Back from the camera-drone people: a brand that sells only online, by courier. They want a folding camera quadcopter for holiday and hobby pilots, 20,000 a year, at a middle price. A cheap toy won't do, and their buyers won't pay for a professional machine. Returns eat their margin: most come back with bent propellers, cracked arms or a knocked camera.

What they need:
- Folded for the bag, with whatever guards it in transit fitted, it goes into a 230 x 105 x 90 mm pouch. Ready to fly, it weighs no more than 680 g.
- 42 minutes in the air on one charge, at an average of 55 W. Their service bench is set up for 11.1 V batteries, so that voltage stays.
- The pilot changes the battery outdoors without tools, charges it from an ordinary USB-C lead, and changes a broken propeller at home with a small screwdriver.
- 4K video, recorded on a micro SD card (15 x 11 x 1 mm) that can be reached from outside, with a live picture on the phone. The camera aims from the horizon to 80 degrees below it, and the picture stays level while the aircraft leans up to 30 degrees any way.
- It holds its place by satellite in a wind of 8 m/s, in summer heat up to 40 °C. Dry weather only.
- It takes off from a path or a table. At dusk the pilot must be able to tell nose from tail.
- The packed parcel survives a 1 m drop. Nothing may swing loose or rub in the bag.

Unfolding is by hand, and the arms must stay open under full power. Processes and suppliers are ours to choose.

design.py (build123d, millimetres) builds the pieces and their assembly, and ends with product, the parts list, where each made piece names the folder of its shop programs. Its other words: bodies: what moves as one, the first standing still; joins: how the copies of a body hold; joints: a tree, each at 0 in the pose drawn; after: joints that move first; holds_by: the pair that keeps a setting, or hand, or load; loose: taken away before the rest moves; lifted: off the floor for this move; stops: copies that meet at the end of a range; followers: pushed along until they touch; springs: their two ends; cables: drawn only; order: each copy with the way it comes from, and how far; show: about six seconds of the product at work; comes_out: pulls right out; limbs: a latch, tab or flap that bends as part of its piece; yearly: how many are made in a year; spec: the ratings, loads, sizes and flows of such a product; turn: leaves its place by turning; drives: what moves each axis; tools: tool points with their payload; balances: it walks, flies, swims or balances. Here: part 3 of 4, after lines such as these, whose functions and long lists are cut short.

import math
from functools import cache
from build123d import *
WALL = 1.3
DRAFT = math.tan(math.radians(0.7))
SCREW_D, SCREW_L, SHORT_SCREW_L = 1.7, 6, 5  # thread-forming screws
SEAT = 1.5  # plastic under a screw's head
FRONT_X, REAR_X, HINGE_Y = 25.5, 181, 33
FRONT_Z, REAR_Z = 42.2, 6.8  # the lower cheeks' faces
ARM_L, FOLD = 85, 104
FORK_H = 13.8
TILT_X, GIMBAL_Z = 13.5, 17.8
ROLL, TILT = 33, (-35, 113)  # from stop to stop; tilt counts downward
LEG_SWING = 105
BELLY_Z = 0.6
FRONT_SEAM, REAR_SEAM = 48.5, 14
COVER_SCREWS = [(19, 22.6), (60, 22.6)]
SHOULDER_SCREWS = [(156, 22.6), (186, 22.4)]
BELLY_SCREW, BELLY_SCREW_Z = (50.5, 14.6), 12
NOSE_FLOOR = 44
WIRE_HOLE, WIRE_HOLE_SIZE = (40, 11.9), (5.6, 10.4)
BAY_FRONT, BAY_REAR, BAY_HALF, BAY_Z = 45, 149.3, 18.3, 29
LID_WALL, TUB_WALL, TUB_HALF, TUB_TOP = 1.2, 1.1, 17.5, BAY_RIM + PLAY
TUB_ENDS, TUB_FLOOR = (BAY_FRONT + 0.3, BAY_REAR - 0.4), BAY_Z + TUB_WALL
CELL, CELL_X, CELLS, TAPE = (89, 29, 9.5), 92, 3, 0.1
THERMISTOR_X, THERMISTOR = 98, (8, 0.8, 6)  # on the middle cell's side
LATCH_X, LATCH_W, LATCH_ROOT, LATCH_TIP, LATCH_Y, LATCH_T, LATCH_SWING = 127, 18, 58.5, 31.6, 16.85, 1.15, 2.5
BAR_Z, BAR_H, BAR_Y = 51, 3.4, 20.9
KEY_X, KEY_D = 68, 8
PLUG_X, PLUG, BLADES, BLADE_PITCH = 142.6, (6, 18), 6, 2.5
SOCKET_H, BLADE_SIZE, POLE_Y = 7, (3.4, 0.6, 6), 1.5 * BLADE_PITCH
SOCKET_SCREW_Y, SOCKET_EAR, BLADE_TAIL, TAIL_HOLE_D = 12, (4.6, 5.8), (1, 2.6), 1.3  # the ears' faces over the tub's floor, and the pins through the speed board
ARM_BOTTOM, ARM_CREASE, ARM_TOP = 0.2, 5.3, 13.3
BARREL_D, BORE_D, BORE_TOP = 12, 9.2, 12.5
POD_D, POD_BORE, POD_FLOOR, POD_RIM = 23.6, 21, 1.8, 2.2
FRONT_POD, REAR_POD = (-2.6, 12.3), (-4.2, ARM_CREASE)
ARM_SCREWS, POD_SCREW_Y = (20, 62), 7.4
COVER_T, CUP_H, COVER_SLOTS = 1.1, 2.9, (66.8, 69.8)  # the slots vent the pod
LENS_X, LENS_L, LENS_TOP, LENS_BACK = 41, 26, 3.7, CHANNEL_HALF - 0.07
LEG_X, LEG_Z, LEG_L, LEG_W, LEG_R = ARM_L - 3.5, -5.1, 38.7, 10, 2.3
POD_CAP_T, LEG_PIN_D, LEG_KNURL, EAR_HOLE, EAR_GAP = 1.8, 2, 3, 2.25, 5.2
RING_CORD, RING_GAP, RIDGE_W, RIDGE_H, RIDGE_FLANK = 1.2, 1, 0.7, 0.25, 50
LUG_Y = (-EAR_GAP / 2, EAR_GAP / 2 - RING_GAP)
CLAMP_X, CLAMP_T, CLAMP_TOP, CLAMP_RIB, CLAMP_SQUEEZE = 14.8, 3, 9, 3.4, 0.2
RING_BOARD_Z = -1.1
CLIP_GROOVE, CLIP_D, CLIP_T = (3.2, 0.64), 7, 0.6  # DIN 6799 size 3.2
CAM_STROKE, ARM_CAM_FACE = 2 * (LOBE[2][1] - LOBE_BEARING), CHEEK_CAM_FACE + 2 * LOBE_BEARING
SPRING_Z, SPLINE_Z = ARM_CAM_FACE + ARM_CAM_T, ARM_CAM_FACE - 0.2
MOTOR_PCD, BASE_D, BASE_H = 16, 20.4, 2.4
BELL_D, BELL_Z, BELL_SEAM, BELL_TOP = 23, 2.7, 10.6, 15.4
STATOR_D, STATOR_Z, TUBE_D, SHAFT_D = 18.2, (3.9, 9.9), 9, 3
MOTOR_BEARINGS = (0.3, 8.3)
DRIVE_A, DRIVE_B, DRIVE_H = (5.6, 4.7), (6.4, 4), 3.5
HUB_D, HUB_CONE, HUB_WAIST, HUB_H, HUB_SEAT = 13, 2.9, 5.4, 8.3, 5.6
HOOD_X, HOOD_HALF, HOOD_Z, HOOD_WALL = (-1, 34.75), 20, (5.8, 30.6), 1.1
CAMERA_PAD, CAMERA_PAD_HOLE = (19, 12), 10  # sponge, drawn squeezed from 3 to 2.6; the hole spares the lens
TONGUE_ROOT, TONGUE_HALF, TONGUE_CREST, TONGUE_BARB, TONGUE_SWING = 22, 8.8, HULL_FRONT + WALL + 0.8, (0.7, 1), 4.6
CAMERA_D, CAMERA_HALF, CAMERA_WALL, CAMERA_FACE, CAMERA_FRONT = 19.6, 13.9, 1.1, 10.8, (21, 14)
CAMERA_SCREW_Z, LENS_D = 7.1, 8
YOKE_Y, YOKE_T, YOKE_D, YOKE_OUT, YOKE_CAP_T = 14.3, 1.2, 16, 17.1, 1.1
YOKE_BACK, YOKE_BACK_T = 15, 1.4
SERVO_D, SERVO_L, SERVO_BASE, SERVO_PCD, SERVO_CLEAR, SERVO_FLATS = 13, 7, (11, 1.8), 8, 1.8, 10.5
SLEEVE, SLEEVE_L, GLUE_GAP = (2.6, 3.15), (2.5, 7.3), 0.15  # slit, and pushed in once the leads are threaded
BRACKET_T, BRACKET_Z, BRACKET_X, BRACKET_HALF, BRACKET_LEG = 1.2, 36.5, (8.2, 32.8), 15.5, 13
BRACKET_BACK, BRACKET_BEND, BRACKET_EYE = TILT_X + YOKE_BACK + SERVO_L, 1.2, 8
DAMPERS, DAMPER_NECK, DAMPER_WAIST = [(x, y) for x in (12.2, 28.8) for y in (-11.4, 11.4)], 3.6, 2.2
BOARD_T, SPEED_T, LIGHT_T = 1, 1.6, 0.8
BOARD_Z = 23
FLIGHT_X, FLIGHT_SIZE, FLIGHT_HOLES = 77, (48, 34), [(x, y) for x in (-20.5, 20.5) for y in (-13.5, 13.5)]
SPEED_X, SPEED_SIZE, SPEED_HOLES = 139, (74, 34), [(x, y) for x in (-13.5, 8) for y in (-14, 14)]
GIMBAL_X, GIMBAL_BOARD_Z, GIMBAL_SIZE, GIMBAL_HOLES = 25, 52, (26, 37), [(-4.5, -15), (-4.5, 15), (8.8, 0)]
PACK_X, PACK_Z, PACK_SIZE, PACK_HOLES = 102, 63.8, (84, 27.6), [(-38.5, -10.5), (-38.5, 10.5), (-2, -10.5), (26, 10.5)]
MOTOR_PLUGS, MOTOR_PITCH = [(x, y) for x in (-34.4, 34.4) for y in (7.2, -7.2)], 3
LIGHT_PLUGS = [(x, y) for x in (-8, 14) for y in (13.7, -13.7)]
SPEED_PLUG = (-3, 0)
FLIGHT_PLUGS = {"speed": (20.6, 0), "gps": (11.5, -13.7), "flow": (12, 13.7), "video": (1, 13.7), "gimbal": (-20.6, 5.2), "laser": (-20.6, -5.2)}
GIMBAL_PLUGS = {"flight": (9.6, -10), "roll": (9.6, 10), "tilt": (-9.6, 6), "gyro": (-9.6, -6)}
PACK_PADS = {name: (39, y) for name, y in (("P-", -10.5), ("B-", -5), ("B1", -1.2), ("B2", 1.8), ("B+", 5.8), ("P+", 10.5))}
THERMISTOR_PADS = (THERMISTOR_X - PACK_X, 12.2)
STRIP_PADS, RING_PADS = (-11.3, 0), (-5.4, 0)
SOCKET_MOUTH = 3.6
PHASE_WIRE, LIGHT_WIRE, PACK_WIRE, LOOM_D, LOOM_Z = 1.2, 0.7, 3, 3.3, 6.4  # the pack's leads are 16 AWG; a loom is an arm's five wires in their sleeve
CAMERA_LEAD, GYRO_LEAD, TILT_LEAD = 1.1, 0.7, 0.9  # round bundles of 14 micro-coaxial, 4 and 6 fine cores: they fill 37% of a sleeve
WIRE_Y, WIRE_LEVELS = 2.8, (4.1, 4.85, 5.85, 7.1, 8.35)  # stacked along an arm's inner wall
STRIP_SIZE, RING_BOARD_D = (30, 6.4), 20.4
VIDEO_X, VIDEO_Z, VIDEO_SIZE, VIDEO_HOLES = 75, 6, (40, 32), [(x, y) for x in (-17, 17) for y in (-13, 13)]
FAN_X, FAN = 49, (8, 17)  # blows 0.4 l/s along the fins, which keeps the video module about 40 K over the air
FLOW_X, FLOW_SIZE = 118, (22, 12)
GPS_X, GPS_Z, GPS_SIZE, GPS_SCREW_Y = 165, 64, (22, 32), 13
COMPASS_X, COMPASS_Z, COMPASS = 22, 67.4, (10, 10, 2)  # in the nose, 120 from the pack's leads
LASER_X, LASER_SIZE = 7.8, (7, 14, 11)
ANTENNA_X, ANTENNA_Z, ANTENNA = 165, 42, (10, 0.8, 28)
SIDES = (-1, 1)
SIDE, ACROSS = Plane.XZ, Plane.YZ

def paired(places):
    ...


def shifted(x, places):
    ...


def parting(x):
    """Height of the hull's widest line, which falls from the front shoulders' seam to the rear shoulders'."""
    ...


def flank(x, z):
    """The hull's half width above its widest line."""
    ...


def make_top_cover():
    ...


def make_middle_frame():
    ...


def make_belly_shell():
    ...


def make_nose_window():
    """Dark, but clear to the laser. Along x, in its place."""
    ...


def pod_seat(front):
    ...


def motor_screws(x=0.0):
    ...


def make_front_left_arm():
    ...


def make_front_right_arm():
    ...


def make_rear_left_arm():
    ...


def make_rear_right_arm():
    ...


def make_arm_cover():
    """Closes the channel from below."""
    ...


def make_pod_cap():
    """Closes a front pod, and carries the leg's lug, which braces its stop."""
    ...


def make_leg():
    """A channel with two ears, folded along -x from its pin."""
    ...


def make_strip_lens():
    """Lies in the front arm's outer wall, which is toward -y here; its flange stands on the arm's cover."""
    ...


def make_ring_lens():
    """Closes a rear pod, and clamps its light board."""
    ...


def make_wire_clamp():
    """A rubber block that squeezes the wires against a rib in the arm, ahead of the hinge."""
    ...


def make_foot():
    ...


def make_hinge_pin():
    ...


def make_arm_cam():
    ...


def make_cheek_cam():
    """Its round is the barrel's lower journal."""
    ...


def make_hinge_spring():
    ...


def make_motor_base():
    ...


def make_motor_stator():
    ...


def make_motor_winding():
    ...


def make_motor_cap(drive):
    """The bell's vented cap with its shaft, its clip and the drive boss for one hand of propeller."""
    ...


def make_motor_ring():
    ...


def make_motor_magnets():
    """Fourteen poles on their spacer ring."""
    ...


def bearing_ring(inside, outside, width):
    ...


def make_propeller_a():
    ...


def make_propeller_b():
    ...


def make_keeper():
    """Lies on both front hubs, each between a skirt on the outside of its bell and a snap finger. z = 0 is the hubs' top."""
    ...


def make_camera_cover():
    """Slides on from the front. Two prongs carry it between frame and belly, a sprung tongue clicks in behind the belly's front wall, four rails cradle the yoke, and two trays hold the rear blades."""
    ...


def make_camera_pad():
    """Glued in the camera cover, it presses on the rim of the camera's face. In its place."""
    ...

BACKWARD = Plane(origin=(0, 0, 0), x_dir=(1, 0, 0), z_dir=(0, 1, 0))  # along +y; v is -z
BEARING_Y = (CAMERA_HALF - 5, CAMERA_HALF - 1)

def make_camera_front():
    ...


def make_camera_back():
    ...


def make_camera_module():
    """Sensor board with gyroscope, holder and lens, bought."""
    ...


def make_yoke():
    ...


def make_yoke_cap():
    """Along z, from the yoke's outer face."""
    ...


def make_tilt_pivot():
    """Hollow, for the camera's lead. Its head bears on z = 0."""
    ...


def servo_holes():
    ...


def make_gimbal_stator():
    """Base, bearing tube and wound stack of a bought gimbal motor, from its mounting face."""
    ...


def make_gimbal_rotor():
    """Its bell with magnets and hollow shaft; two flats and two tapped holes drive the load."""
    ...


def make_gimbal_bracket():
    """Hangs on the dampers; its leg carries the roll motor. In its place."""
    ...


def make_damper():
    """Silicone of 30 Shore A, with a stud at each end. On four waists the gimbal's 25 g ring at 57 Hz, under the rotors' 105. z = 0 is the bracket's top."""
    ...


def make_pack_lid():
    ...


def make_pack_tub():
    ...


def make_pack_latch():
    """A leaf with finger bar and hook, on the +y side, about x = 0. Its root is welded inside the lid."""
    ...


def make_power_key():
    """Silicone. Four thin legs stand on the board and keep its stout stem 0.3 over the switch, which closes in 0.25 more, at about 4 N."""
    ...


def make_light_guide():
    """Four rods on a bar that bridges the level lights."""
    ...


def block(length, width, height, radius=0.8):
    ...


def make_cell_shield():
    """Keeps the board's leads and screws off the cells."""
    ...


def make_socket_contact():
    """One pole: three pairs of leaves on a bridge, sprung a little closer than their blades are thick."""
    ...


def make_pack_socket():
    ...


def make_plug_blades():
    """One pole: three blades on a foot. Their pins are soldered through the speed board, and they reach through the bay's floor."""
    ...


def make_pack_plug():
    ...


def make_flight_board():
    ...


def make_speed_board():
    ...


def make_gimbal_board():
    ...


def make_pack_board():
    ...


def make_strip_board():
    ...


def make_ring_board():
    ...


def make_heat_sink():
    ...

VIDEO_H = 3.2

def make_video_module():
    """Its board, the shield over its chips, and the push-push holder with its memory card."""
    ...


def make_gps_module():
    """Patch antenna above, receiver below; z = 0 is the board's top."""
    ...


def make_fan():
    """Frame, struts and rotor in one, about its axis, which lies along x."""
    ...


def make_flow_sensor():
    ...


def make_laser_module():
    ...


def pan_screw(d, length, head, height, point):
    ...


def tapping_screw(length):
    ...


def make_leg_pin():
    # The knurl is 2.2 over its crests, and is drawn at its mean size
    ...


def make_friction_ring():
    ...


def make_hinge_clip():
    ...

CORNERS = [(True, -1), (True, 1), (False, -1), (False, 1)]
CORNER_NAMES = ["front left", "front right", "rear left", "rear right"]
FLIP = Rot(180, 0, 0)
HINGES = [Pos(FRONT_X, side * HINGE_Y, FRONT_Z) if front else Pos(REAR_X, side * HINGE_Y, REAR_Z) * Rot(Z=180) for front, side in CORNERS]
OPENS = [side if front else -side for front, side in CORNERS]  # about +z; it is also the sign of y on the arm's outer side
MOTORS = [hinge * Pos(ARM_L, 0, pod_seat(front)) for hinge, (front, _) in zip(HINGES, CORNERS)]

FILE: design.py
PROPELLERS = [motor * Pos(Z=BELL_TOP) for motor in MOTORS]
KEEPER_AT = Pos(FRONT_X + ARM_L, 0, FRONT_Z + pod_seat(True) + BELL_TOP + HUB_H)
STRIPS = [hinge * Pos(LENS_X, 0, ARM_BOTTOM + COVER_T + STRIP_SIZE[1] / 2) * Rot(-90 * outer, 0, 0) * Pos(Z=-LIGHT_T / 2) for hinge, outer in zip(HINGES, OPENS[:2])]
RINGS = [hinge * Pos(ARM_L, 0, RING_BOARD_Z) * FLIP for hinge in HINGES[2:]]
GIMBAL = Pos(TILT_X, 0, GIMBAL_Z)
ROLL_MOTOR = Plane((BRACKET_BACK, 0, GIMBAL_Z), (0, 1, 0), (-1, 0, 0)).location
TILT_MOTOR = GIMBAL * Pos(Y=-YOKE_Y) * BACKWARD.location
TOWARD_Y = [Rot(-90 * side, 0, 0) for side in SIDES]
FLIGHT_AT, SPEED_AT = Pos(FLIGHT_X, 0, BOARD_Z) * FLIP, Pos(SPEED_X, 0, BOARD_Z) * FLIP
GIMBAL_BOARD_AT, PACK_BOARD_AT = Pos(GIMBAL_X, 0, GIMBAL_BOARD_Z), Pos(PACK_X, 0, PACK_Z)
CELL_Z = [TUB_FLOOR + TAPE + k * (CELL[2] + TAPE) for k in range(CELLS)]
FAN_AT = Pos(FAN_X, 0, BELLY_Z + WALL + FAN[1] / 2)
ANTENNAS = [Pos(ANTENNA_X, side * (flank(ANTENNA_X, ANTENNA_Z) - WALL), ANTENNA_Z) * Rot(Z=math.degrees(side * DRAFT * (parting(1) - parting(0)))) * Rot(X=side * math.degrees(DRAFT)) * Pos(0, -side * ANTENNA[1] / 2, -ANTENNA[2] / 2) for side in SIDES]


def from_below(places, z, at=Pos()):
    return [at * Pos(x, y, z) * FLIP for x, y in places]


POD_SCREWS = paired([(ARM_L, POD_SCREW_Y)])
LONG_SCREWS = {
    **{f"cover {k}": from_below([(x, 0) for x in ARM_SCREWS], ARM_BOTTOM + CUP_H - SEAT, hinge) for k, hinge in enumerate(HINGES)},
    **{f"pod {k}": from_below(POD_SCREWS, (FRONT_POD[0] + CUP_H if k < 2 else RING_BOARD_Z - LIGHT_T) - SEAT, hinge) for k, hinge in enumerate(HINGES)},
    "top": from_below(paired(COVER_SCREWS), FRONT_SEAM - SEAT),
    "belly": from_below(paired(SHOULDER_SCREWS), REAR_SEAM - SEAT) + from_below(paired([BELLY_SCREW]), BELLY_SCREW_Z - SEAT),
    "gimbal": [GIMBAL_BOARD_AT * Pos(x, y, BOARD_T) for x, y in GIMBAL_HOLES],
    "gps": from_below(paired([(GPS_X, GPS_SCREW_Y)]), GPS_Z - BOARD_T),
    "pack": from_below(PACK_HOLES, 0, PACK_BOARD_AT),
}
SHORT_SCREWS = {
    "boards": from_below(shifted(FLIGHT_X, FLIGHT_HOLES), BOARD_Z - BOARD_T) + from_below(shifted(SPEED_X, SPEED_HOLES), BOARD_Z - SPEED_T),
    "video": [Pos(x, y, VIDEO_Z + BOARD_T) for x, y in shifted(VIDEO_X, VIDEO_HOLES)],
    "camera": [GIMBAL * Pos(SEAT, 0, side * CAMERA_SCREW_Z) * Rot(Y=90) for side in SIDES],
    "socket": [Pos(PLUG_X, side * SOCKET_SCREW_Y, TUB_FLOOR + SOCKET_EAR[1]) for side in SIDES],
}
MOTOR_SCREWS = {k: from_below(motor_screws(), -POD_FLOOR, motor) for k, motor in enumerate(MOTORS)}
GIMBAL_SCREWS = {
    "bracket": from_below(servo_holes(), -BRACKET_T, ROLL_MOTOR),
    "yoke": [ROLL_MOTOR * Pos(x, y, SERVO_L + YOKE_BACK_T) for x, y in servo_holes()],
    "tilt": from_below(servo_holes(), -YOKE_T, TILT_MOTOR),
}


def places(groups):
    return [place for group in groups.values() for place in group]


if __name__ == "__main__":
    motor_base, motor_stator, motor_winding = make_motor_base(), make_motor_stator(), make_motor_winding()
    motor_ring, motor_magnets = make_motor_ring(), make_motor_magnets()
    outer_ring, inner_ring = bearing_ring(4.5, 7, 3), bearing_ring(SHAFT_D, 4.3, 3)
    gimbal_stator, gimbal_rotor = make_gimbal_stator(), make_gimbal_rotor()
    hinge_pin, hinge_spring, damper, yoke_cap, foot = make_hinge_pin(), make_hinge_spring(), make_damper(), make_yoke_cap(), make_foot()
    strip_board, ring_board, leg_pin, cell, antenna = make_strip_board(), make_ring_board(), make_leg_pin(), block(*CELL, 1.5), block(*ANTENNA, 0.3)
    long_screw, short_screw = tapping_screw(SCREW_L), tapping_screw(SHORT_SCREW_L)
    motor_screw, propeller_screw, gimbal_screw = pan_screw(2, 4, 4, 1.6, (1.5, 0.24)), pan_screw(2.5, 6, 5, 2.1, (1.9, 0.3)), pan_screw(1.6, 3, 3.2, 1.3, (1.2, 0.19))
    propeller_b, hinge_clip, friction_ring, wire_clamp, pole_blades, pole_contact = make_propeller_b(), make_hinge_clip(), make_friction_ring(), make_wire_clamp(), make_plug_blades(), make_socket_contact()
    assembly = Compound(children=[
        Pos() * make_middle_frame(),  # Middle frame-1
        Pos() * make_top_cover(),  # Top cover-1
        Pos() * make_belly_shell(),  # Belly shell-1
        Pos() * make_nose_window(),  # Nose window-1
        Pos() * make_camera_cover(),  # Camera cover-1
        Pos() * make_camera_pad(),  # Camera pad-1
        KEEPER_AT * make_keeper(),  # Propeller keeper-1
        HINGES[0] * make_front_left_arm(),  # Front left arm-1
        HINGES[1] * make_front_right_arm(),  # Front right arm-1
        HINGES[2] * make_rear_left_arm(),  # Rear left arm-1
        HINGES[3] * make_rear_right_arm(),  # Rear right arm-1
        *[hinge * make_arm_cover() for hinge in HINGES],  # Arm cover
        *[hinge * hinge_pin for hinge in HINGES],  # Hinge pin
        *[hinge * make_arm_cam() for hinge in HINGES],  # Arm cam
        *[hinge * Rot(Z=way * FOLD / 2) * make_cheek_cam() for hinge, way in zip(HINGES, OPENS)],  # Cheek cam
        *[hinge * Pos(Z=FORK_H) * hinge_clip for hinge in HINGES],  # Hinge clip
        *[hinge * Pos(Z=SPRING_Z) * hinge_spring for hinge in HINGES],  # Hinge spring
        *[hinge * make_pod_cap() for hinge in HINGES[:2]],  # Pod cap
        *[hinge * Pos(LEG_X, 0, LEG_Z) * make_leg() for hinge in HINGES[:2]],  # Leg
        *[hinge * Pos(LEG_X, LEG_W / 2, LEG_Z) * Rot(X=90) * leg_pin for hinge in HINGES[:2]],  # Leg pin
        *[hinge * Pos(LEG_X, LUG_Y[1] + RING_GAP / 2, LEG_Z) * Rot(X=90) * friction_ring for hinge in HINGES[:2]],  # Leg friction ring
        *[hinge * Pos(CLAMP_X, 0, 0) * Rot(Z=90 + 90 * outer) * ACROSS.offset(-CLAMP_T / 2).location * wire_clamp for hinge, outer in zip(HINGES, OPENS)],  # Wire clamp
        *[hinge * Pos(LENS_X, 0, 0) * Rot(Z=90 + 90 * outer) * make_strip_lens() for hinge, outer in zip(HINGES, OPENS[:2])],  # Strip lens
        *[place * strip_board for place in STRIPS],  # Strip light board
        *[hinge * make_ring_lens() for hinge in HINGES[2:]],  # Ring lens
        *[place * ring_board for place in RINGS],  # Ring light board
        *[hinge * Pos(ARM_L, 0, -REAR_Z) * foot for hinge in HINGES[2:]],  # Foot
        *[motor * motor_base for motor in MOTORS],  # Motor base
        *[motor * motor_stator for motor in MOTORS],  # Motor stator
        *[motor * motor_winding for motor in MOTORS],  # Motor winding
        *[motor * Pos(Z=z) * outer_ring for motor in MOTORS for z in MOTOR_BEARINGS],  # Motor bearing outer ring
        *[motor * Pos(Z=z) * inner_ring for motor in MOTORS for z in MOTOR_BEARINGS],  # Motor bearing inner ring
        *[MOTORS[k] * make_motor_cap(DRIVE_A) for k in (1, 2)],  # Motor bell A
        *[MOTORS[k] * make_motor_cap(DRIVE_B) for k in (0, 3)],  # Motor bell B
        *[motor * motor_ring for motor in MOTORS],  # Motor flux ring
        *[motor * motor_magnets for motor in MOTORS],  # Motor magnets
        *[PROPELLERS[k] * make_propeller_a() for k in (1, 2)],  # Propeller A
        *[PROPELLERS[k] * propeller_b for k in (0, 3)],  # Propeller B
        *[place * Pos(Z=HUB_SEAT) * propeller_screw for place in PROPELLERS],  # Propeller screw
        Pos() * make_gimbal_bracket(),  # Gimbal bracket-1
        *[Pos(x, y, BRACKET_Z + BRACKET_T) * damper for x, y in DAMPERS],  # Damper
        *[place * gimbal_stator for place in (ROLL_MOTOR, TILT_MOTOR)],  # Gimbal motor stator
        *[place * gimbal_rotor for place in (ROLL_MOTOR, TILT_MOTOR)],  # Gimbal motor rotor
        GIMBAL * make_yoke(),  # Yoke-1
        *[GIMBAL * turn * Pos(Z=YOKE_OUT) * yoke_cap for turn in TOWARD_Y],  # Yoke cap
        GIMBAL * TOWARD_Y[1] * Pos(Z=YOKE_Y + YOKE_T) * make_tilt_pivot(),  # Tilt pivot-1
        GIMBAL * TOWARD_Y[1] * Pos(Z=BEARING_Y[0]) * bearing_ring(5.8, 9, 4),  # Tilt bearing outer ring-1
        GIMBAL * TOWARD_Y[1] * Pos(Z=BEARING_Y[0]) * bearing_ring(4, 5.6, 4),  # Tilt bearing inner ring-1
        Pos(BRACKET_BACK + BRACKET_T + 0.3, 0, GIMBAL_Z) * Rot(Y=-90) * bearing_ring(*SLEEVE, SLEEVE_L[0]),  # Roll sleeve-1
        GIMBAL * TOWARD_Y[1] * Pos(Z=BEARING_Y[0] - 0.3) * bearing_ring(*SLEEVE, SLEEVE_L[1]),  # Tilt sleeve-1
        GIMBAL * make_camera_front(),  # Camera front-1
        GIMBAL * make_camera_back(),  # Camera back-1
        GIMBAL * make_camera_module(),  # Camera module-1
        Pos() * make_pack_lid(),  # Pack lid-1
        Pos() * make_pack_tub(),  # Pack tub-1
        *[Pos(LATCH_X, 0, 0) * Rot(Z=90 - 90 * side) * make_pack_latch() for side in SIDES],  # Pack latch
        Pos(KEY_X, 0, 0) * make_power_key(),  # Power key-1
        Pos() * make_light_guide(),  # Light guide-1
        *[Pos(CELL_X, 0, z) * cell for z in CELL_Z],  # Cell
        Pos(CELL_X, 0, CELL_Z[-1] + CELL[2]) * make_cell_shield(),  # Cell shield-1
        Pos(THERMISTOR_X, (CELL[1] + THERMISTOR[1]) / 2, CELL_Z[1] + (CELL[2] - THERMISTOR[2]) / 2) * block(*THERMISTOR, 0.3),  # Cell thermistor-1
        PACK_BOARD_AT * make_pack_board(),  # Pack board-1
        Pos(PLUG_X, 0, TUB_FLOOR) * make_pack_socket(),  # Pack socket-1
        *[Pos(PLUG_X, side * POLE_Y, TUB_FLOOR) * pole_contact for side in SIDES],  # Socket contact
        Pos(PLUG_X, 0, BOARD_Z) * make_pack_plug(),  # Pack plug-1
        *[Pos(PLUG_X, side * POLE_Y, BOARD_Z) * pole_blades for side in SIDES],  # Plug blades
        SPEED_AT * make_speed_board(),  # Speed board-1
        FLIGHT_AT * make_flight_board(),  # Flight board-1
        GIMBAL_BOARD_AT * make_gimbal_board(),  # Gimbal board-1
        Pos(VIDEO_X, 0, VIDEO_Z) * make_video_module(),  # Video module-1
        Pos(VIDEO_X, 0, VIDEO_Z + VIDEO_H) * make_heat_sink(),  # Heat sink-1
        FAN_AT * make_fan(),  # Fan-1
        Pos(GPS_X, 0, GPS_Z) * make_gps_module(),  # GPS module-1
        Pos(COMPASS_X, 0, COMPASS_Z - COMPASS[2]) * block(*COMPASS),  # Compass-1
        Pos(FLOW_X, 0, BELLY_Z + WALL) * make_flow_sensor(),  # Flow sensor-1
        Pos(LASER_X, 0, NOSE_FLOOR + WALL) * make_laser_module(),  # Laser module-1
        *[place * antenna for place in ANTENNAS],  # Antenna
        *[place * long_screw for place in places(LONG_SCREWS)],  # Long screw
        *[place * short_screw for place in places(SHORT_SCREWS)],  # Short screw
        *[place * motor_screw for place in places(MOTOR_SCREWS)],  # Motor screw
        *[place * gimbal_screw for place in places(GIMBAL_SCREWS)],  # Gimbal screw
    ])


def copies(name, *numbers):
    return [f"{name}-{n}" for n in numbers]


def screws(name, groups, key):
    """The copies' names of one group of screws."""
    first = sum(len(groups[k]) for k in list(groups)[:list(groups).index(key)])
    return copies(name, *range(first + 1, first + len(groups[key]) + 1))


def spot(place, x=0.0, y=0.0, z=0.0):
    return [round(v, 2) for v in (place * Pos(x, y, z)).position]


def put(names, way=None, travel=None):
    return {"put": [names] if isinstance(names, str) else names, **({"from": way, "travel": travel} if way else {})}


def made(folder, material, finish, **more):
    return {"folder": folder, "material": material, "finish": finish, **more}


def bought(name, material, finish, grams, **more):
    return {"bought": name, "material": material, "finish": finish, "grams": grams, **more}


def tapped(d, pitch, spots, start, end):
    return [{"male": False, "d": d, "pitch": pitch, "from": [x, y, start], "to": [x, y, end]} for x, y in spots]


ABOVE, BELOW, AHEAD, BEHIND = [0, 0, 1], [0, 0, -1], [-1, 0, 0], [1, 0, 0]
GREY, BLACK, MILKY = "#484a4f paint", "#1c1d1f plastic", "#a2a9ae plastic"
MOTOR = "brushless outrunner motor 1806, 12N14P, 1400 rpm/V, 11.1 V 8 A"
SOCKET, HEADER = (f"blade {half}, two poles of 3 x 10 A, 2.5 pitch" for half in ("socket", "header"))
SERVO = "brushless gimbal motor 1004 with Hall sensor, hollow shaft, 5 V 0.5 A"
ARMS = [f"{name.capitalize()} arm-1" for name in CORNER_NAMES]
BLADE_PAIRS = ["Propeller B-1", "Propeller A-1", "Propeller A-2", "Propeller B-2"]
BELLS = [name.replace("Propeller", "Motor bell") for name in BLADE_PAIRS]
SOCKET_PARTS, HEADER_PARTS = ["Pack socket-1", *copies("Socket contact", 1, 2)], ["Pack plug-1", *copies("Plug blades", 1, 2)]
UNFOLDED = {f"{name} fold": FOLD for name in CORNER_NAMES}
UNCOVERED = {"cover off": 50}
long_screws = lambda key: screws("Long screw", LONG_SCREWS, key)
short_screws = lambda key: screws("Short screw", SHORT_SCREWS, key)
gimbal_screws = lambda key: screws("Gimbal screw", GIMBAL_SCREWS, key)


def motor_fixed(k):
    return [f"Motor {part}-{k + 1}" for part in ("base", "stator", "winding")] + copies("Motor bearing outer ring", 2 * k + 1, 2 * k + 2)


def motor_moving(k):
    return [BELLS[k]] + [f"Motor {part}-{k + 1}" for part in ("flux ring", "magnets")] + copies("Motor bearing inner ring", 2 * k + 1, 2 * k + 2)


def cams(k):
    return [f"Arm cam-{k + 1}", f"Cheek cam-{k + 1}"]


def arm_copies(k):
    front = [f"{name}-{k + 1}" for name in ("Pod cap", "Leg pin", "Leg friction ring", "Strip lens", "Strip light board")]
    rear = [f"{name}-{k - 1}" for name in ("Ring lens", "Ring light board", "Foot")]
    ends = (front if k < 2 else rear) + long_screws(f"pod {k}")
    return [ARMS[k], *[f"{name}-{k + 1}" for name in ("Arm cover", "Hinge pin", "Hinge clip", "Wire clamp")], *motor_fixed(k), *screws("Motor screw", MOTOR_SCREWS, k), *long_screws(f"cover {k}"), *ends]


def propeller_steps(k):
    return [put(BLADE_PAIRS[k], ABOVE, 15), put(f"Propeller screw-{k + 1}", ABOVE, 15)]


def arm_steps(k):
    n = k + 1
    detent = [put(f"{name}-{n}", BELOW, 25) for name in ("Hinge spring", "Arm cam", "Cheek cam", "Hinge pin")] + [put(f"Hinge clip-{n}", AHEAD if k < 2 else BEHIND, 10)]
    steps = [put(ARMS[k]), *detent, put(motor_fixed(k) + motor_moving(k), ABOVE, 25), put(screws("Motor screw", MOTOR_SCREWS, k), BELOW, 25)]
    cover = [put(f"Wire clamp-{n}", BELOW, 15), put(f"Arm cover-{n}", BELOW, 15), put(long_screws(f"cover {k}"), BELOW, 15)]
    if k < 2:
        return steps + [put(f"Strip light board-{n}", BELOW, 15), put(f"Strip lens-{n}", BELOW, 15), *cover, put(f"Pod cap-{n}", BELOW, 15), put(long_screws(f"pod {k}"), BELOW, 15),
                        put(f"Leg-{n}", BELOW, 15), put(f"Leg friction ring-{n}", BELOW, 8), put(f"Leg pin-{n}", [0, CORNERS[k][1], 0], 20)]
    return steps + [*cover, put(f"Ring light board-{k - 1}", BELOW, 15), put(f"Ring lens-{k - 1}", BELOW, 15), put(long_screws(f"pod {k}"), BELOW, 15), put(f"Foot-{k - 1}", BELOW, 5), *propeller_steps(k)]


def corner_joints(k):
    name, axis = CORNER_NAMES[k], [0, 0, OPENS[k]]
    return [
        {"name": f"{name} fold", "type": "hinge", "on": "frame", "moves": f"{name} arm", "at": spot(HINGES[k]), "axis": axis, "range": [0, FOLD], "holds_by": cams(k),
         **({"after": UNCOVERED} if k > 1 else {})},  # the camera cover's trays hold the rear blades
        {"name": f"{name} detent", "type": "slide", "on": f"{name} arm", "moves": f"{name} cam", "at": spot(HINGES[k], z=SPRING_Z), "axis": ABOVE, "range": [0, round(CAM_STROKE, 2)]},
        {"name": f"{name} rotor", "type": "hinge", "on": f"{name} arm", "moves": f"{name} propeller", "at": spot(PROPELLERS[k]), "axis": axis, "after": {**UNCOVERED, **UNFOLDED}},
    ]


def lead(d, colour, *stops):
    """A cable through (body, point) stops."""
    points = [Vector(point) for _, point in stops]
    ways = [((points[min(k + 1, len(points) - 1)] - p).normalized() if k < len(points) - 1 else Vector()) + ((p - points[k - 1]).normalized() if k else Vector()) for k, p in enumerate(points)]
    return {"d": d, "finish": f"{colour} rubber", "through": [[body, list(point), [round(v, 3) for v in way.normalized()]] for (body, point), way in zip(stops, ways)]}


def on(body, *points, at=Pos()):
    return [(body, spot(at, *point)) for point in points]


def socket(board_at, place, thick=BOARD_T, height=SOCKET_MOUTH):
    """The last two stops of a lead that is plugged into a board, or with no height soldered into it."""
    return on("frame", (*place, thick + height + 2.5), (*place, thick + height), at=board_at)


def loom(k, dz=0.0):
    """Corner k's way across its hinge, in a braided sleeve: out of the arm's window, through the gate and round a bight that pays out 17 as the arm opens."""
    (front, side), inner, z = CORNERS[k], -OPENS[k], LOOM_Z + dz
    bight = ([(8.4, 24.7, z), (5.4, 23.3, z), (2.1, 23.3, z), (-1.3, 21.3, z), (-1.3, 17.3, z), (2.1, 15.3, z), (5.5, 15, z)] if front else
             [(10, 23.5, z), (10.5, 18.5, z - 1), (6.5, 14, z - 4.5), (9, 8, z - 7), (17, 7, z - 7)])
    return on(f"{CORNER_NAMES[k]} arm", (10.2, inner * 3.5, z), (9.4, inner * 5.6, z), at=HINGES[k]) + on("frame", *[(x, inner * (HINGE_Y - y), z) for x, y, z in bight], at=HINGES[k])

def arm_wire(k, n):
    """Wire n of corner k, from its motor or light to the speed board: 0 and 1 feed the light, 2 to 4 are the phases, which are soldered in."""
    (front, side), inner, z = CORNERS[k], -OPENS[k], WIRE_LEVELS[n]
    seat, across, lane, d = pod_seat(front), (n - 3) * 1.4, (n - 2) * 1.3, PHASE_WIRE if n > 1 else LIGHT_WIRE
    run = [(x, inner * WIRE_Y, z) for x in (ARM_SCREWS[1] + 2, LENS_X + 14, LENS_X - 14, ARM_SCREWS[0] - 2)]
    if n > 1:
        run = [(ARM_L - 6.5, -inner * across, seat + 2.6), (ARM_L - 9, -inner * across, seat + 0.1), (ARM_L - 13.5, -inner * across, max(seat - 2.6, 2.8))] + run
    elif front:
        run = [(LENS_X + STRIP_PADS[0], inner * LIGHT_T / 2, ARM_BOTTOM + COVER_T + STRIP_SIZE[1] / 2 + (n - 0.5) * 2.2), (LENS_X - 12.6, inner * 2.3, z), (LENS_X - 16, inner * WIRE_Y, z), run[-1]]
    else:
        run = [(ARM_L + RING_PADS[0], inner * (1.1 - 2.2 * n), RING_BOARD_Z), (ARM_L - 8, inner * (2.8 - 0.9 * n), 0.4), (ARM_L - 13, inner * (3.4 - 0.8 * n), 2.2)] + run
    stops = on(f"{CORNER_NAMES[k]} arm", *run, (CLAMP_X - 1, inner * (CLAMP_RIB - d / 2), z), (11.8, inner * WIRE_Y, z), at=HINGES[k]) + loom(k, (n - 2) * 0.45)
    way = []
    if front:
        hole_x, hole_y, row = WIRE_HOLE[0] + 0.5, side * (WIRE_HOLE[1] - lane), 12 - lane
        way += [(hole_x - 3, hole_y, NOSE_FLOOR + 4), (hole_x, hole_y, NOSE_FLOOR), (hole_x, hole_y, 30), (hole_x + 1, side * (10 - lane / 4), row + 7), (FAN_X - 3, side * 10.3, row + 1),
                (FAN_X + 4, side * 10.3, row), (VIDEO_X, side * 10.9, row), (VIDEO_X + 20, side * 10.9, row)]
    if n > 1:
        x, y = MOTOR_PLUGS[k]
        y -= side * (3 - n) * MOTOR_PITCH
        way += [(SPEED_X + x - 12, -y, 10)] * (not front) + [(SPEED_X + x - 3.5, -y, 14)]
        end = socket(SPEED_AT, (x, y), SPEED_T, 0)
    else:
        x, y = LIGHT_PLUGS[k]
        way += [(SPEED_X + x - 16, side * 14.6, 11.5 - n), (SPEED_X + x - 4, -y, 11.8 - n)] if front else [(SPEED_X + x + 1 + n, side * 9.5, 8.5)]
        end = socket(SPEED_AT, (x + n - 0.5, y), SPEED_T)
    return lead(d, ("red", "black", "red", "white", "black")[n], *stops, *on("frame", *way), *end)


def through_yoke(side, z, lane):
    """From a tilt axis' end, under the yoke's cap, through its slot, behind the camera and out through the roll motor, in a lane (y, z) of its bore."""
    cap, back = side * (YOKE_OUT - 0.5), YOKE_BACK - YOKE_BACK_T
    way = [(0.9, cap, z * 0.3), (3.5, cap, z), (5, cap - side * 0.2, z * 0.8), (6.6, cap - side * 0.5, z * 0.16), (9.4, side * YOKE_Y, z * 0.16), (11.1, side * 12.7, z * 0.3), (back - 1.6, side * 9, z * 0.9),
           (back - 2.2, side * 3.6, z * 1.1), (back - 1.4, lane[0] + side * 0.3, z * 0.3), (YOKE_BACK, *lane)]
    return on("yoke", *way, at=GIMBAL) + on("frame", (BRACKET_BACK + BRACKET_T + 0.5, lane[0], GIMBAL_Z + lane[1]))


def from_camera(z, lane):
    return on("camera", (0, 0, z), (2.2, 2.5, z), (0.6, 6.5, z * 0.3), at=GIMBAL) + on("yoke", (0, BEARING_Y[0] + 0.5, z * 0.22), (0, YOKE_OUT - 2, z * 0.22), at=GIMBAL) + through_yoke(1, z, lane)


def up_to_gimbal_board(y, plug, over, across=0.0):
    """Up through the nose's floor, behind the gimbal board and down into one of its sockets."""
    x, (u, v) = WIRE_HOLE[0] + 0.4, GIMBAL_PLUGS[plug]
    v += across
    way = [(x, y, 27), (x, y, GIMBAL_BOARD_Z + 2), (x - 1.5, (y + v) / 2, over), *[(GIMBAL_X + u + 3.5, v, over)] * (u < 0)]
    return on("frame", *way) + socket(GIMBAL_BOARD_AT, (u, v))


def roll_wire(n, d, colour, across):
    """From the roll motor's base, under the bracket's leg and up behind it: 0 is the Hall sensor's lead, 1 to 3 are the phases."""
    lane = (n - 1.5) * 0.55
    way = [(BRACKET_BACK - 0.7, lane, GIMBAL_Z - SERVO_BASE[0] / 2), (BRACKET_BACK + 0.5, 0.8 + lane, GIMBAL_Z - 7.6), (BRACKET_BACK + 3.4, 2.8 + lane, GIMBAL_Z - 5.5), (BRACKET_BACK + 4, 2.6 + lane, GIMBAL_Z + 3)]
    return lead(d, colour, *on("frame", *way), *up_to_gimbal_board(1.9 + lane, "roll", 62, across))


def from_flight(plug):
    return socket(FLIGHT_AT, FLIGHT_PLUGS[plug])[::-1]


def over_fan(plug):
    """The first two stops of a lead from one of the flight board's two front sockets, which open forward."""
    x, y = FLIGHT_PLUGS[plug]
    return on("frame", *[(x - ahead, y, BOARD_T + 1.5) for ahead in (2.6, 10)], at=FLIGHT_AT)


def speed_lead(d, colour, across, level):
    """The flight board's supply, its return and the signal cores, with half a twist between their two plugs."""
    start, end = socket(FLIGHT_AT, (FLIGHT_PLUGS["speed"][0], across)), socket(SPEED_AT, (SPEED_PLUG[0], -across), SPEED_T)
    return lead(d, colour, *start[::-1], *on("frame", (102, 0, level + 0.6), (107, 0, level), (SPEED_X - 19, 0, level), (SPEED_X - 11, across / 2, level + 0.6)), *end)


def pack_wire(d, colour, pad_name, *start):
    """Up behind the cells, and into the pack board from below."""
    x, y = PACK_X + PACK_PADS[pad_name][0], PACK_PADS[pad_name][1]
    return lead(d, colour, *on("pack", *start, (x, y, PACK_Z - 4), (x, y, PACK_Z)))


TABS, TAB_Z = CELL_X + CELL[0] / 2, [z + CELL[2] / 2 for z in CELL_Z]
CABLES = [
    *[arm_wire(k, n) for k in range(4) for n in range(5)],
    *[lead(LOOM_D, "black", *loom(k)) for k in range(4)],
    *[speed_lead(*core) for core in ((0.9, "red", 5, 7.6), (0.9, "black", 3, 8.6), (2, "grey", -2, 10.2))],
    lead(1.4, "grey", *from_flight("gps"), *on("frame", (95, 16, 14.5), (106, 16.9, 18.6), (160, 16.9, 18.6), (173, 16, 17.8), (178.2, 13.5, 20.5), (178.2, 10.5, 29), (176, 5, 45), (GPS_X + 4, 0, GPS_Z - 9), (GPS_X + 3, 0, GPS_Z - BOARD_T - 2.5))),
    lead(1.6, "grey", *over_fan("gimbal"), *on("frame", (41.6, -4.2, 22.5)), *up_to_gimbal_board(-3.6, "flight", 62)),
    lead(1.4, "grey", *over_fan("laser"), *on("frame", (42, 4.4, 23), (41.8, 3.8, 30), (41, 3.8, NOSE_FLOOR), (35, 4, 49), (LASER_X + LASER_SIZE[0] / 2, 3, 49))),
    *[roll_wire(n, *core) for n, core in enumerate(((0.5, "grey", -1.5), (0.5, "black", 0.5), (0.5, "white", 1.5), (0.5, "red", 2.5)))],
    lead(TILT_LEAD, "black", *on("yoke", (0, -YOKE_Y + 0.6, 0), (0, -YOKE_OUT + 2, 0.2), at=GIMBAL), *through_yoke(-1, 2.3, (-0.65, 0.2)), *on("frame", (39.6, -0.8, 21)), *up_to_gimbal_board(-0.8, "tilt", 63.5)),
    lead(GYRO_LEAD, "black", *from_camera(2.3, (0.35, 0.7)), *on("frame", (39.6, 0.3, 21)), *up_to_gimbal_board(0.3, "gyro", 62.5)),
    lead(0.9, "red", *on("frame", (FAN_X + FAN[0] / 2, 7.5, 3.5), (54.2, 8.5, 5.5), (54.6, 8.5, 8.2), (56, 8.5, VIDEO_Z + BOARD_T))),
    # Service loops: with these leads plugged, the top cover lifts 30 and the belly comes 35 away
    lead(1.4, "grey", *on("frame", (LASER_X + 1, -3, NOSE_FLOOR + WALL + LASER_SIZE[2]), (11.5, -2, 60), (18, -1, 59.5), (32, -1, 59), (34.5, -4, 60.5), (30, -6, 64.6), (32, -3, 66.2), (COMPASS_X + 6.8, 0, 64.4), (COMPASS_X + 3, 0, COMPASS_Z - COMPASS[2]))),
    lead(1.4, "grey", *from_flight("flow"), *on("frame", (96, -14.5, 10.5), (102, -13.5, 4), (123, -13, 3.4), (126.5, -10.5, 3.4), (123, -8, 3.4), (106, -8, 3.4), (103.5, -5.5, 3.5), (FLOW_X - FLOW_SIZE[0] / 2, -3, 3.6))),
    lead(1.6, "grey", *from_flight("video"), *on("frame", (74, -14.5, 14), (57.5, -14.8, 14.2), (55, -14.8, 12), (57.5, -14.8, 10), (77, -14.6, 9.8), (81, -14.5, VIDEO_Z + BOARD_T))),
    lead(CAMERA_LEAD, "black", *from_camera(-2.3, (0.3, -0.55)), *on("frame", (40.6, 0.6, 16), (42.4, 6, 12.5), (42.5, 11, 8), (42.5, 8, 3.6), (42.5, -6, 3.4), (43.6, -10.6, 5.8), (FAN_X, -10.6, 7.4), (54, -10.2, 8.2), (56, -8.5, VIDEO_Z + BOARD_T))),
    *[lead(1.1, "black", *on("frame", (VIDEO_X + 19, side * 8, VIDEO_Z + BOARD_T + 0.5), (VIDEO_X + 24, side * 12.5, 8), *[(x, side * 16.6, z) for x, z in ((106, 7.4), (128, 7.4), (131, 9.8), (128, 12.2), (116, 12.2), (113.5, 14.2), (116, 16.2), (150, 16.2))],
                             (159, side * 18.4, 20), (ANTENNA_X - 1, side * 18, 24.5), (ANTENNA_X, side * 18.3, ANTENNA_Z - ANTENNA[2] / 2))) for side in SIDES],
    # In the pack each heavy lead runs beside the one that carries its current back
    pack_wire(PACK_WIRE, "black", "B-", (TABS, -7, TAB_Z[0] + 3.5), (TABS + 2.6, -7.5, TAB_Z[0] + 7), (TABS + 3, -6, TAB_Z[2] - 3)),
    pack_wire(PACK_WIRE, "red", "B+", (TABS, 7, TAB_Z[2]), (TABS + 3, 6.2, TAB_Z[2] + 2)),
    pack_wire(LIGHT_WIRE, "white", "B1", (TABS, 6, TAB_Z[1] - 2), (TABS + 3, 0.5, TAB_Z[1] + 3)),
    pack_wire(LIGHT_WIRE, "blue", "B2", (TABS, -4, TAB_Z[2] - 2), (TABS + 2, -1, TAB_Z[2])),
    *[pack_wire(PACK_WIRE, colour, name, (PLUG_X + 0.8, side * POLE_Y, TUB_FLOOR + SOCKET_H), (PLUG_X + 1, side * 5, TAB_Z[1] - 3), (PLUG_X + 0.5, side * 8.5, TAB_Z[2] - 4)) for colour, name, side in (("black", "P-", -1), ("red", "P+", 1))],
    lead(0.9, "white", *on("pack", (THERMISTOR_X, CELL[1] / 2 + 0.5, TAB_Z[1] + THERMISTOR[2] / 2), (THERMISTOR_X, CELL[1] / 2 + 0.8, TUB_TOP - 2), (THERMISTOR_X, THERMISTOR_PADS[1] + 0.4, PACK_Z - 1.6), (THERMISTOR_X, THERMISTOR_PADS[1], PACK_Z))),
    # The cells' own 10 x 0.2 tabs, welded to each other in series, are drawn round
    *[lead(1.6, "grey", *on("pack", (TABS, y, TAB_Z[k] + 3), (TABS + 0.9, y, TAB_Z[k] + 5.2), (TABS, y, TAB_Z[k + 1] - 2))) for k, y in ((0, 7), (1, -7))],
]

product = {
    "name": "Folding GPS camera quadcopter",
    "yearly": 20000,
    "balances": True,
    "pieces": {
        "Middle frame": made("middle_frame", "PC-ABS", GREY),
        "Top cover": made("top_cover", "PC-ABS", GREY),
        "Belly shell": made("belly_shell", "PC-ABS", GREY),
        "Nose window": made("nose_window", "PC", "#0e0e12 plastic"),
        "Camera cover": made("camera_cover", "PC", "#2b261d plastic"),
        "Camera pad": bought(f"self-adhesive EPDM sponge 3 thick, cut to {CAMERA_PAD[0]} x {CAMERA_PAD[1]} with a hole of {CAMERA_PAD_HOLE}", "rubber EPDM", "black rubber", 0.1),
        "Propeller keeper": made("keeper", "ABS", BLACK, flexible=True),
        **{name.capitalize() + " arm": made(name.replace(" ", "_") + "_arm", "PC-ABS", GREY) for name in CORNER_NAMES},
        "Arm cover": made("arm_cover", "PC-ABS", GREY),
        "Hinge pin": made("hinge_pin", "cold-heading steel C10C", "zinc steel"),
        "Arm cam": made("arm_cam", "acetal (POM)", "white plastic"),
        "Cheek cam": made("cheek_cam", "PA6", BLACK),
        "Hinge clip": {"bought": f"DIN6799 {CLIP_GROOVE[0]}"},
        "Hinge spring": made("hinge_spring", "spring steel", "zinc steel"),
        "Pod cap": made("pod_cap", "PC-ABS", GREY),
        "Leg": made("leg", "PC-ABS", GREY),
        "Leg pin": bought(f"hinge pin {LEG_PIN_D} x {LEG_W}, knurled in the middle", "stainless steel 304", "stainless steel", 0.25),
        "Leg friction ring": {"bought": f"ORING {LEG_PIN_D}x{RING_CORD}"},
        "Wire clamp": made("wire_clamp", "rubber EPDM", "black rubber"),
        "Strip lens": made("strip_lens", "PC", MILKY),
        "Strip light board": made("strip_board", "FR4", "white plastic"),
        "Ring lens": made("ring_lens", "PC", MILKY),
        "Ring light board": made("ring_board", "FR4", "white plastic"),
        "Foot": made("foot", "rubber EPDM", "black rubber"),
        "Motor base": bought(MOTOR, "aluminium", "black paint", 2.6, threads=tapped(2, 0.4, motor_screws(), 0, BASE_H)),
        "Motor stator": bought(MOTOR, "steel", "#3f6b52 paint", 5),
        "Motor winding": bought(MOTOR, "copper", "copper", 4.4),
        "Motor bearing outer ring": bought(MOTOR, "steel", "steel", 0.35),
        "Motor bearing inner ring": bought(MOTOR, "steel", "steel", 0.15),
        **{f"Motor bell {hand}": bought(MOTOR, "aluminium", "aluminium", 2.8, threads=tapped(2.5, 0.45, [(0, 0)], BELL_TOP + DRIVE_H, BELL_TOP - 2)) for hand in "AB"},
        "Motor flux ring": bought(MOTOR, "steel", "stainless steel", 3.5),
        "Motor magnets": bought(MOTOR, "steel", "nickel", 3.4),
        "Propeller A": made("propeller_a", "PA6-GF30", "#2c2d2f plastic"),
        "Propeller B": made("propeller_b", "PA6-GF30", "#2c2d2f plastic"),
        "Propeller screw": {"bought": "ISO7045 M2.5x6 with locking patch"},
        "Gimbal bracket": made("gimbal_bracket", "aluminium 5052-H32", "black anodised aluminium"),
        "Damper": made("damper", "silicone", "grey rubber"),
        "Gimbal motor stator": bought(SERVO, "steel", "copper", 2, threads=tapped(1.6, 0.35, servo_holes(), 0, SERVO_BASE[1])),
        "Gimbal motor rotor": bought(SERVO, "steel", "black paint", 2.5, threads=tapped(1.6, 0.35, servo_holes(), SERVO_L, 5.1)),
        "Yoke": made("yoke", "PC-ABS", BLACK),
        "Yoke cap": made("yoke_cap", "PC-ABS", BLACK),
        "Tilt pivot": made("tilt_pivot", "brass C360", "brass"),
        "Tilt bearing outer ring": {"bought": "BEARING 684"},
        "Tilt bearing inner ring": {"bought": "BEARING 684"},
        **{f"{axis} sleeve": bought(f"slit silicone sleeving {SLEEVE[0]} x 0.3, cut to {length}", "silicone", "white rubber", 0.02) for axis, length in zip(("Roll", "Tilt"), SLEEVE_L)},
        "Camera front": made("camera_front", "PC-ABS", BLACK),
        "Camera back": made("camera_back", "PC-ABS", BLACK),
        "Camera module": bought("4K camera module with 70 degree lens, gyroscope and micro-coaxial lead, 3.3 V 0.5 W", "glass", "#10131f plastic", 3),
        "Pack lid": made("pack_lid", "PC-ABS", GREY),
        "Pack tub": made("pack_tub", "PC-ABS", "#3a3b3e plastic"),
        "Pack latch": made("pack_latch", "PC-ABS", "#484a4f plastic"),
        "Power key": made("power_key", "silicone", "#505359 rubber"),
        "Light guide": made("light_guide", "PC", "clear"),
        "Cell": bought("lithium-ion pouch cell 952989, 3.7 V 3500 mAh 10 C", "aluminium", "aluminium", 63),
        "Cell thermistor": bought("twin NTC film thermistor, 10k and 100k, with four-core lead", "PET", "#b8741a plastic", 0.2),
        "Pack board": made("pack_board", "FR4", "green plastic"),
        "Cell shield": made("cell_shield", "PET", "#e8e6dc plastic"),
        "Pack socket": bought(SOCKET, "PA6", BLACK, 0.6),
        "Socket contact": bought(SOCKET, "phosphor bronze", "gold", 0.4, flexible=True),
        "Pack plug": bought(HEADER, "PA6", BLACK, 0.6),
        "Plug blades": bought(HEADER, "brass", "gold", 0.7),
        "Speed board": made("speed_board", "FR4", "black plastic"),
        "Flight board": made("flight_board", "FR4", "black plastic"),
        "Gimbal board": made("gimbal_board", "FR4", "black plastic"),
        "Video module": bought("video encoder and 5 GHz radio module with 32 GB micro SD card, 5 V 4 W", "FR4", "tin", 11),
        "Heat sink": made("heat_sink", "aluminium 6063-T6", "aluminium"),
        "Fan": bought(f"axial fan {FAN[1]} x {FAN[1]} x {FAN[0]}, 5 V 0.5 W", "PA6", BLACK, 3),
        "GPS module": bought("GPS module with 18 mm patch, 5 V 0.2 W", "FR4", "#c9b48a plastic", 9),
        "Compass": bought("three-axis compass module, I2C, 5 V 0.01 W", "FR4", "green plastic", 0.5),
        "Flow sensor": bought("optical flow camera module, 5 V 0.2 W", "ABS", BLACK, 2),
        "Laser module": bought("laser range sensor module, class 1, 5 V 0.3 W", "ABS", BLACK, 2.5),
        "Antenna": bought("self-adhesive strip antenna 5 GHz with coaxial lead", "FR4", BLACK, 0.6),
        "Long screw": {"bought": f"TAPPING {SCREW_D}x{SCREW_L}", "finish": "blackened steel"},
        "Short screw": {"bought": f"TAPPING {SCREW_D}x{SHORT_SCREW_L}", "finish": "blackened steel"},
        "Motor screw": {"bought": "ISO7045 M2x4 with locking patch"},
        "Gimbal screw": {"bought": "ISO7045 M1.6x3 with locking patch"},
    },
    "bodies": {
        "frame": ["Middle frame-1"],
        **{f"{name} arm": arm_copies(k) for k, name in enumerate(CORNER_NAMES)},
        **{f"{name} cam": cams(k)[:1] for k, name in enumerate(CORNER_NAMES)},
        **{f"{name} propeller": [BLADE_PAIRS[k], f"Propeller screw-{k + 1}", *motor_moving(k)] for k, name in enumerate(CORNER_NAMES)},
        "left leg": ["Leg-1"],
        "right leg": ["Leg-2"],
        "yoke": ["Yoke-1", *copies("Yoke cap", 1, 2), "Gimbal motor rotor-1", "Gimbal motor stator-2", "Tilt pivot-1", "Tilt sleeve-1", "Tilt bearing inner ring-1", *gimbal_screws("yoke"), *gimbal_screws("tilt")],
        "camera": ["Camera front-1", "Camera back-1", "Camera module-1", "Gimbal motor rotor-2", "Tilt bearing outer ring-1", *short_screws("camera")],
        "pack": ["Pack lid-1", "Pack tub-1", *copies("Pack latch", 1, 2), "Power key-1", "Light guide-1", *copies("Cell", 1, 2, 3), "Cell shield-1", "Cell thermistor-1", "Pack board-1", *SOCKET_PARTS,
                 *long_screws("pack"), *short_screws("socket")],
        "keeper": ["Propeller keeper-1"],
        "camera cover": ["Camera cover-1", "Camera pad-1"],
    },
    "joins": [
        *[[f"Leg pin-{n}", f"Pod cap-{n}", "press"] for n in (1, 2)],
        *[[f"Foot-{n}", f"Ring lens-{n}", "glue"] for n in (1, 2)],
        *[[f"Wire clamp-{n}", f"Arm cover-{n}", "glue"] for n in (1, 2, 3, 4)],
        *[[f"Yoke cap-{n}", "Yoke-1", "glue"] for n in (1, 2)],
        *[[f"Antenna-{n}", "Middle frame-1", "glue"] for n in (1, 2)],
        *[[f"Pack latch-{n}", "Pack lid-1", "weld"] for n in (1, 2)],
        *[[f"Damper-{n}", plate, "snap"] for n in (1, 2, 3, 4) for plate in ("Gimbal bracket-1", "Middle frame-1")],
        ["Tilt pivot-1", "Yoke-1", "glue"],
        ["Tilt bearing inner ring-1", "Tilt pivot-1", "glue"],
        ["Tilt bearing outer ring-1", "Camera back-1", "glue"],
        ["Gimbal motor rotor-2", "Camera back-1", "glue"],
        ["Tilt sleeve-1", "Tilt pivot-1", "glue"],
        ["Roll sleeve-1", "Gimbal bracket-1", "glue"],
        ["Camera module-1", "Camera front-1", "glue"],
        ["Camera pad-1", "Camera cover-1", "glue"],
        ["Pack tub-1", "Pack lid-1", "weld"],
        ["Cell-1", "Pack tub-1", "glue"],
        ["Cell-2", "Cell-1", "glue"],
        ["Cell-3", "Cell-2", "glue"],
        ["Cell thermistor-1", "Cell-2", "glue"],
        ["Cell shield-1", "Cell-3", "glue"],
        *[[blades, "Speed board-1", "solder"] for blades in HEADER_PARTS[1:]],
        ["Heat sink-1", "Video module-1", "glue"],
        ["Fan-1", "Belly shell-1", "glue"],
        ["Compass-1", "Top cover-1", "glue"],
        ["Flow sensor-1", "Belly shell-1", "glue"],
        ["Laser module-1", "Middle frame-1", "glue"],
    ],
    "joints": [
        {"name": "keeper off", "type": "slide", "on": "frame", "moves": "keeper", "at": spot(KEEPER_AT), "axis": ABOVE, "range": [0, 65], "loose": True},
        {"name": "cover off", "type": "slide", "on": "frame", "moves": "camera cover", "at": spot(GIMBAL), "axis": AHEAD, "range": [0, 50], "comes_out": True, "after": {"cover clip": TONGUE_SWING}},
        *[joint for k in range(4) for joint in corner_joints(k)],
        *[{"name": f"{side} leg fold", "type": "turn-slide", "on": f"front {side} arm", "moves": f"{side} leg", "at": spot(HINGES[k], LEG_X, 0, LEG_Z), "axis": [0, -1, 0],
           "range": {"turn": [0, LEG_SWING], "slide": [0, RIDGE_H]}, "after": {f"front {side} fold": FOLD}, "holds_by": [f"Leg-{k + 1}", f"Pod cap-{k + 1}"], "lifted": True} for k, side in enumerate(("left", "right"))],
        {"name": "gimbal roll", "type": "hinge", "on": "frame", "moves": "yoke", "at": spot(GIMBAL), "axis": BEHIND, "range": [-ROLL, ROLL], "after": UNCOVERED},
        {"name": "gimbal tilt", "type": "hinge", "on": "yoke", "moves": "camera", "at": spot(GIMBAL), "axis": [0, -1, 0], "range": list(TILT), "after": UNCOVERED},
        # Seated, the pack is held by its two hooks; only once they are pressed in does the hand carry it
        {"name": "pack out", "type": "slide", "on": "frame", "moves": "pack", "at": [CELL_X, 0, BAY_Z], "axis": ABOVE, "range": [0, 55], "comes_out": True,
         "after": {"front left fold": FOLD, "front right fold": FOLD, "left latch": LATCH_SWING, "right latch": LATCH_SWING}, "holds_by": "hand"},
    ],
    "limbs": [{"name": f"{name} latch", "of": f"Pack latch-{n}", "box": [[-LATCH_W, LATCH_Y - 1, BAY_Z], [LATCH_W, BAR_Y + 1, LATCH_ROOT - 0.2]], "at": [LATCH_X, side * (LATCH_Y + LATCH_T / 2), LATCH_ROOT],
               "axis": [-side, 0, 0], "range": [0, LATCH_SWING]} for n, name, side in ((1, "left", -1), (2, "right", 1))]
             + [{"name": "cover clip", "of": "Camera cover-1", "box": [[TONGUE_ROOT + 0.2, -TONGUE_HALF - 0.5, HOOD_Z[0] - 1], [TONGUE_CREST + 3, TONGUE_HALF + 0.5, HOOD_Z[0] + 2]],
                 "at": [TONGUE_ROOT, 0, HOOD_Z[0] + HOOD_WALL / 2], "axis": [0, -1, 0], "range": [0, TONGUE_SWING]}],
    "stops": [
        {"joint": "cover off", "at": 0, "between": ["Camera cover-1", "Middle frame-1"]},
        {"joint": "pack out", "at": 0, "between": ["Pack tub-1", "Middle frame-1"]},
        *[{"joint": f"{name} fold", "at": end, "between": [ARMS[k], "Middle frame-1" if k < 2 or end else "Belly shell-1"]} for k, name in enumerate(CORNER_NAMES) for end in (0, FOLD)],
        *[{"joint": "gimbal roll", "at": side * ROLL, "between": ["Yoke-1", "Gimbal bracket-1"]} for side in SIDES],
        *[{"joint": "gimbal tilt", "at": end, "between": [half, "Yoke-1"]} for end, half in zip(TILT, ("Camera back-1", "Camera front-1"))],
        *[{"joint": f"{side} leg fold.turn", "at": LEG_SWING, "between": [f"Leg-{n}", f"Pod cap-{n}"]} for n, side in ((1, "left"), (2, "right"))],
    ],
    "followers": [{"joint": f"{name} detent", "between": cams(k), "toward": -1} for k, name in enumerate(CORNER_NAMES)]
                 + [{"joint": f"{side} leg fold.slide", "between": [f"Leg-{n}", f"Pod cap-{n}"], "toward": -1} for n, side in ((1, "left"), (2, "right"))],
    "springs": [{"copy": f"Hinge spring-{k + 1}", "from": [f"{name} cam", spot(HINGES[k], z=SPRING_Z)], "to": [f"{name} arm", spot(HINGES[k], z=BORE_TOP)]} for k, name in enumerate(CORNER_NAMES)],
    # Rotors: 6.8 mN m/A gives 0.03 N m at 4.4 A and 0.05 at 7.4 A; 11,000 rpm under load. Gimbal: direct drive.
    # A rotor hovers with 1.5 N at 6,300 rpm and 0.018 N m, and loses 3.5 W into its propeller's wash; at 0.05 N m it lifts 4.1 N.
    "drives": [
        *[{"joint": f"{name} rotor", "by": [f"Motor base-{k + 1}", BELLS[k]], "rated": 0.03, "peak": 0.05, "speed": 66000} for k, name in enumerate(CORNER_NAMES)],
        *[{"joint": f"gimbal {axis}", "by": [f"Gimbal motor stator-{n}", f"Gimbal motor rotor-{n}"], "rated": 0.005, "peak": 0.01, "speed": 120} for n, axis in ((1, "roll"), (2, "tilt"))],
    ],
    "tools": [{"on": "Camera module-1", "at": spot(GIMBAL, -CAMERA_FACE), "payload_kg": 0}],
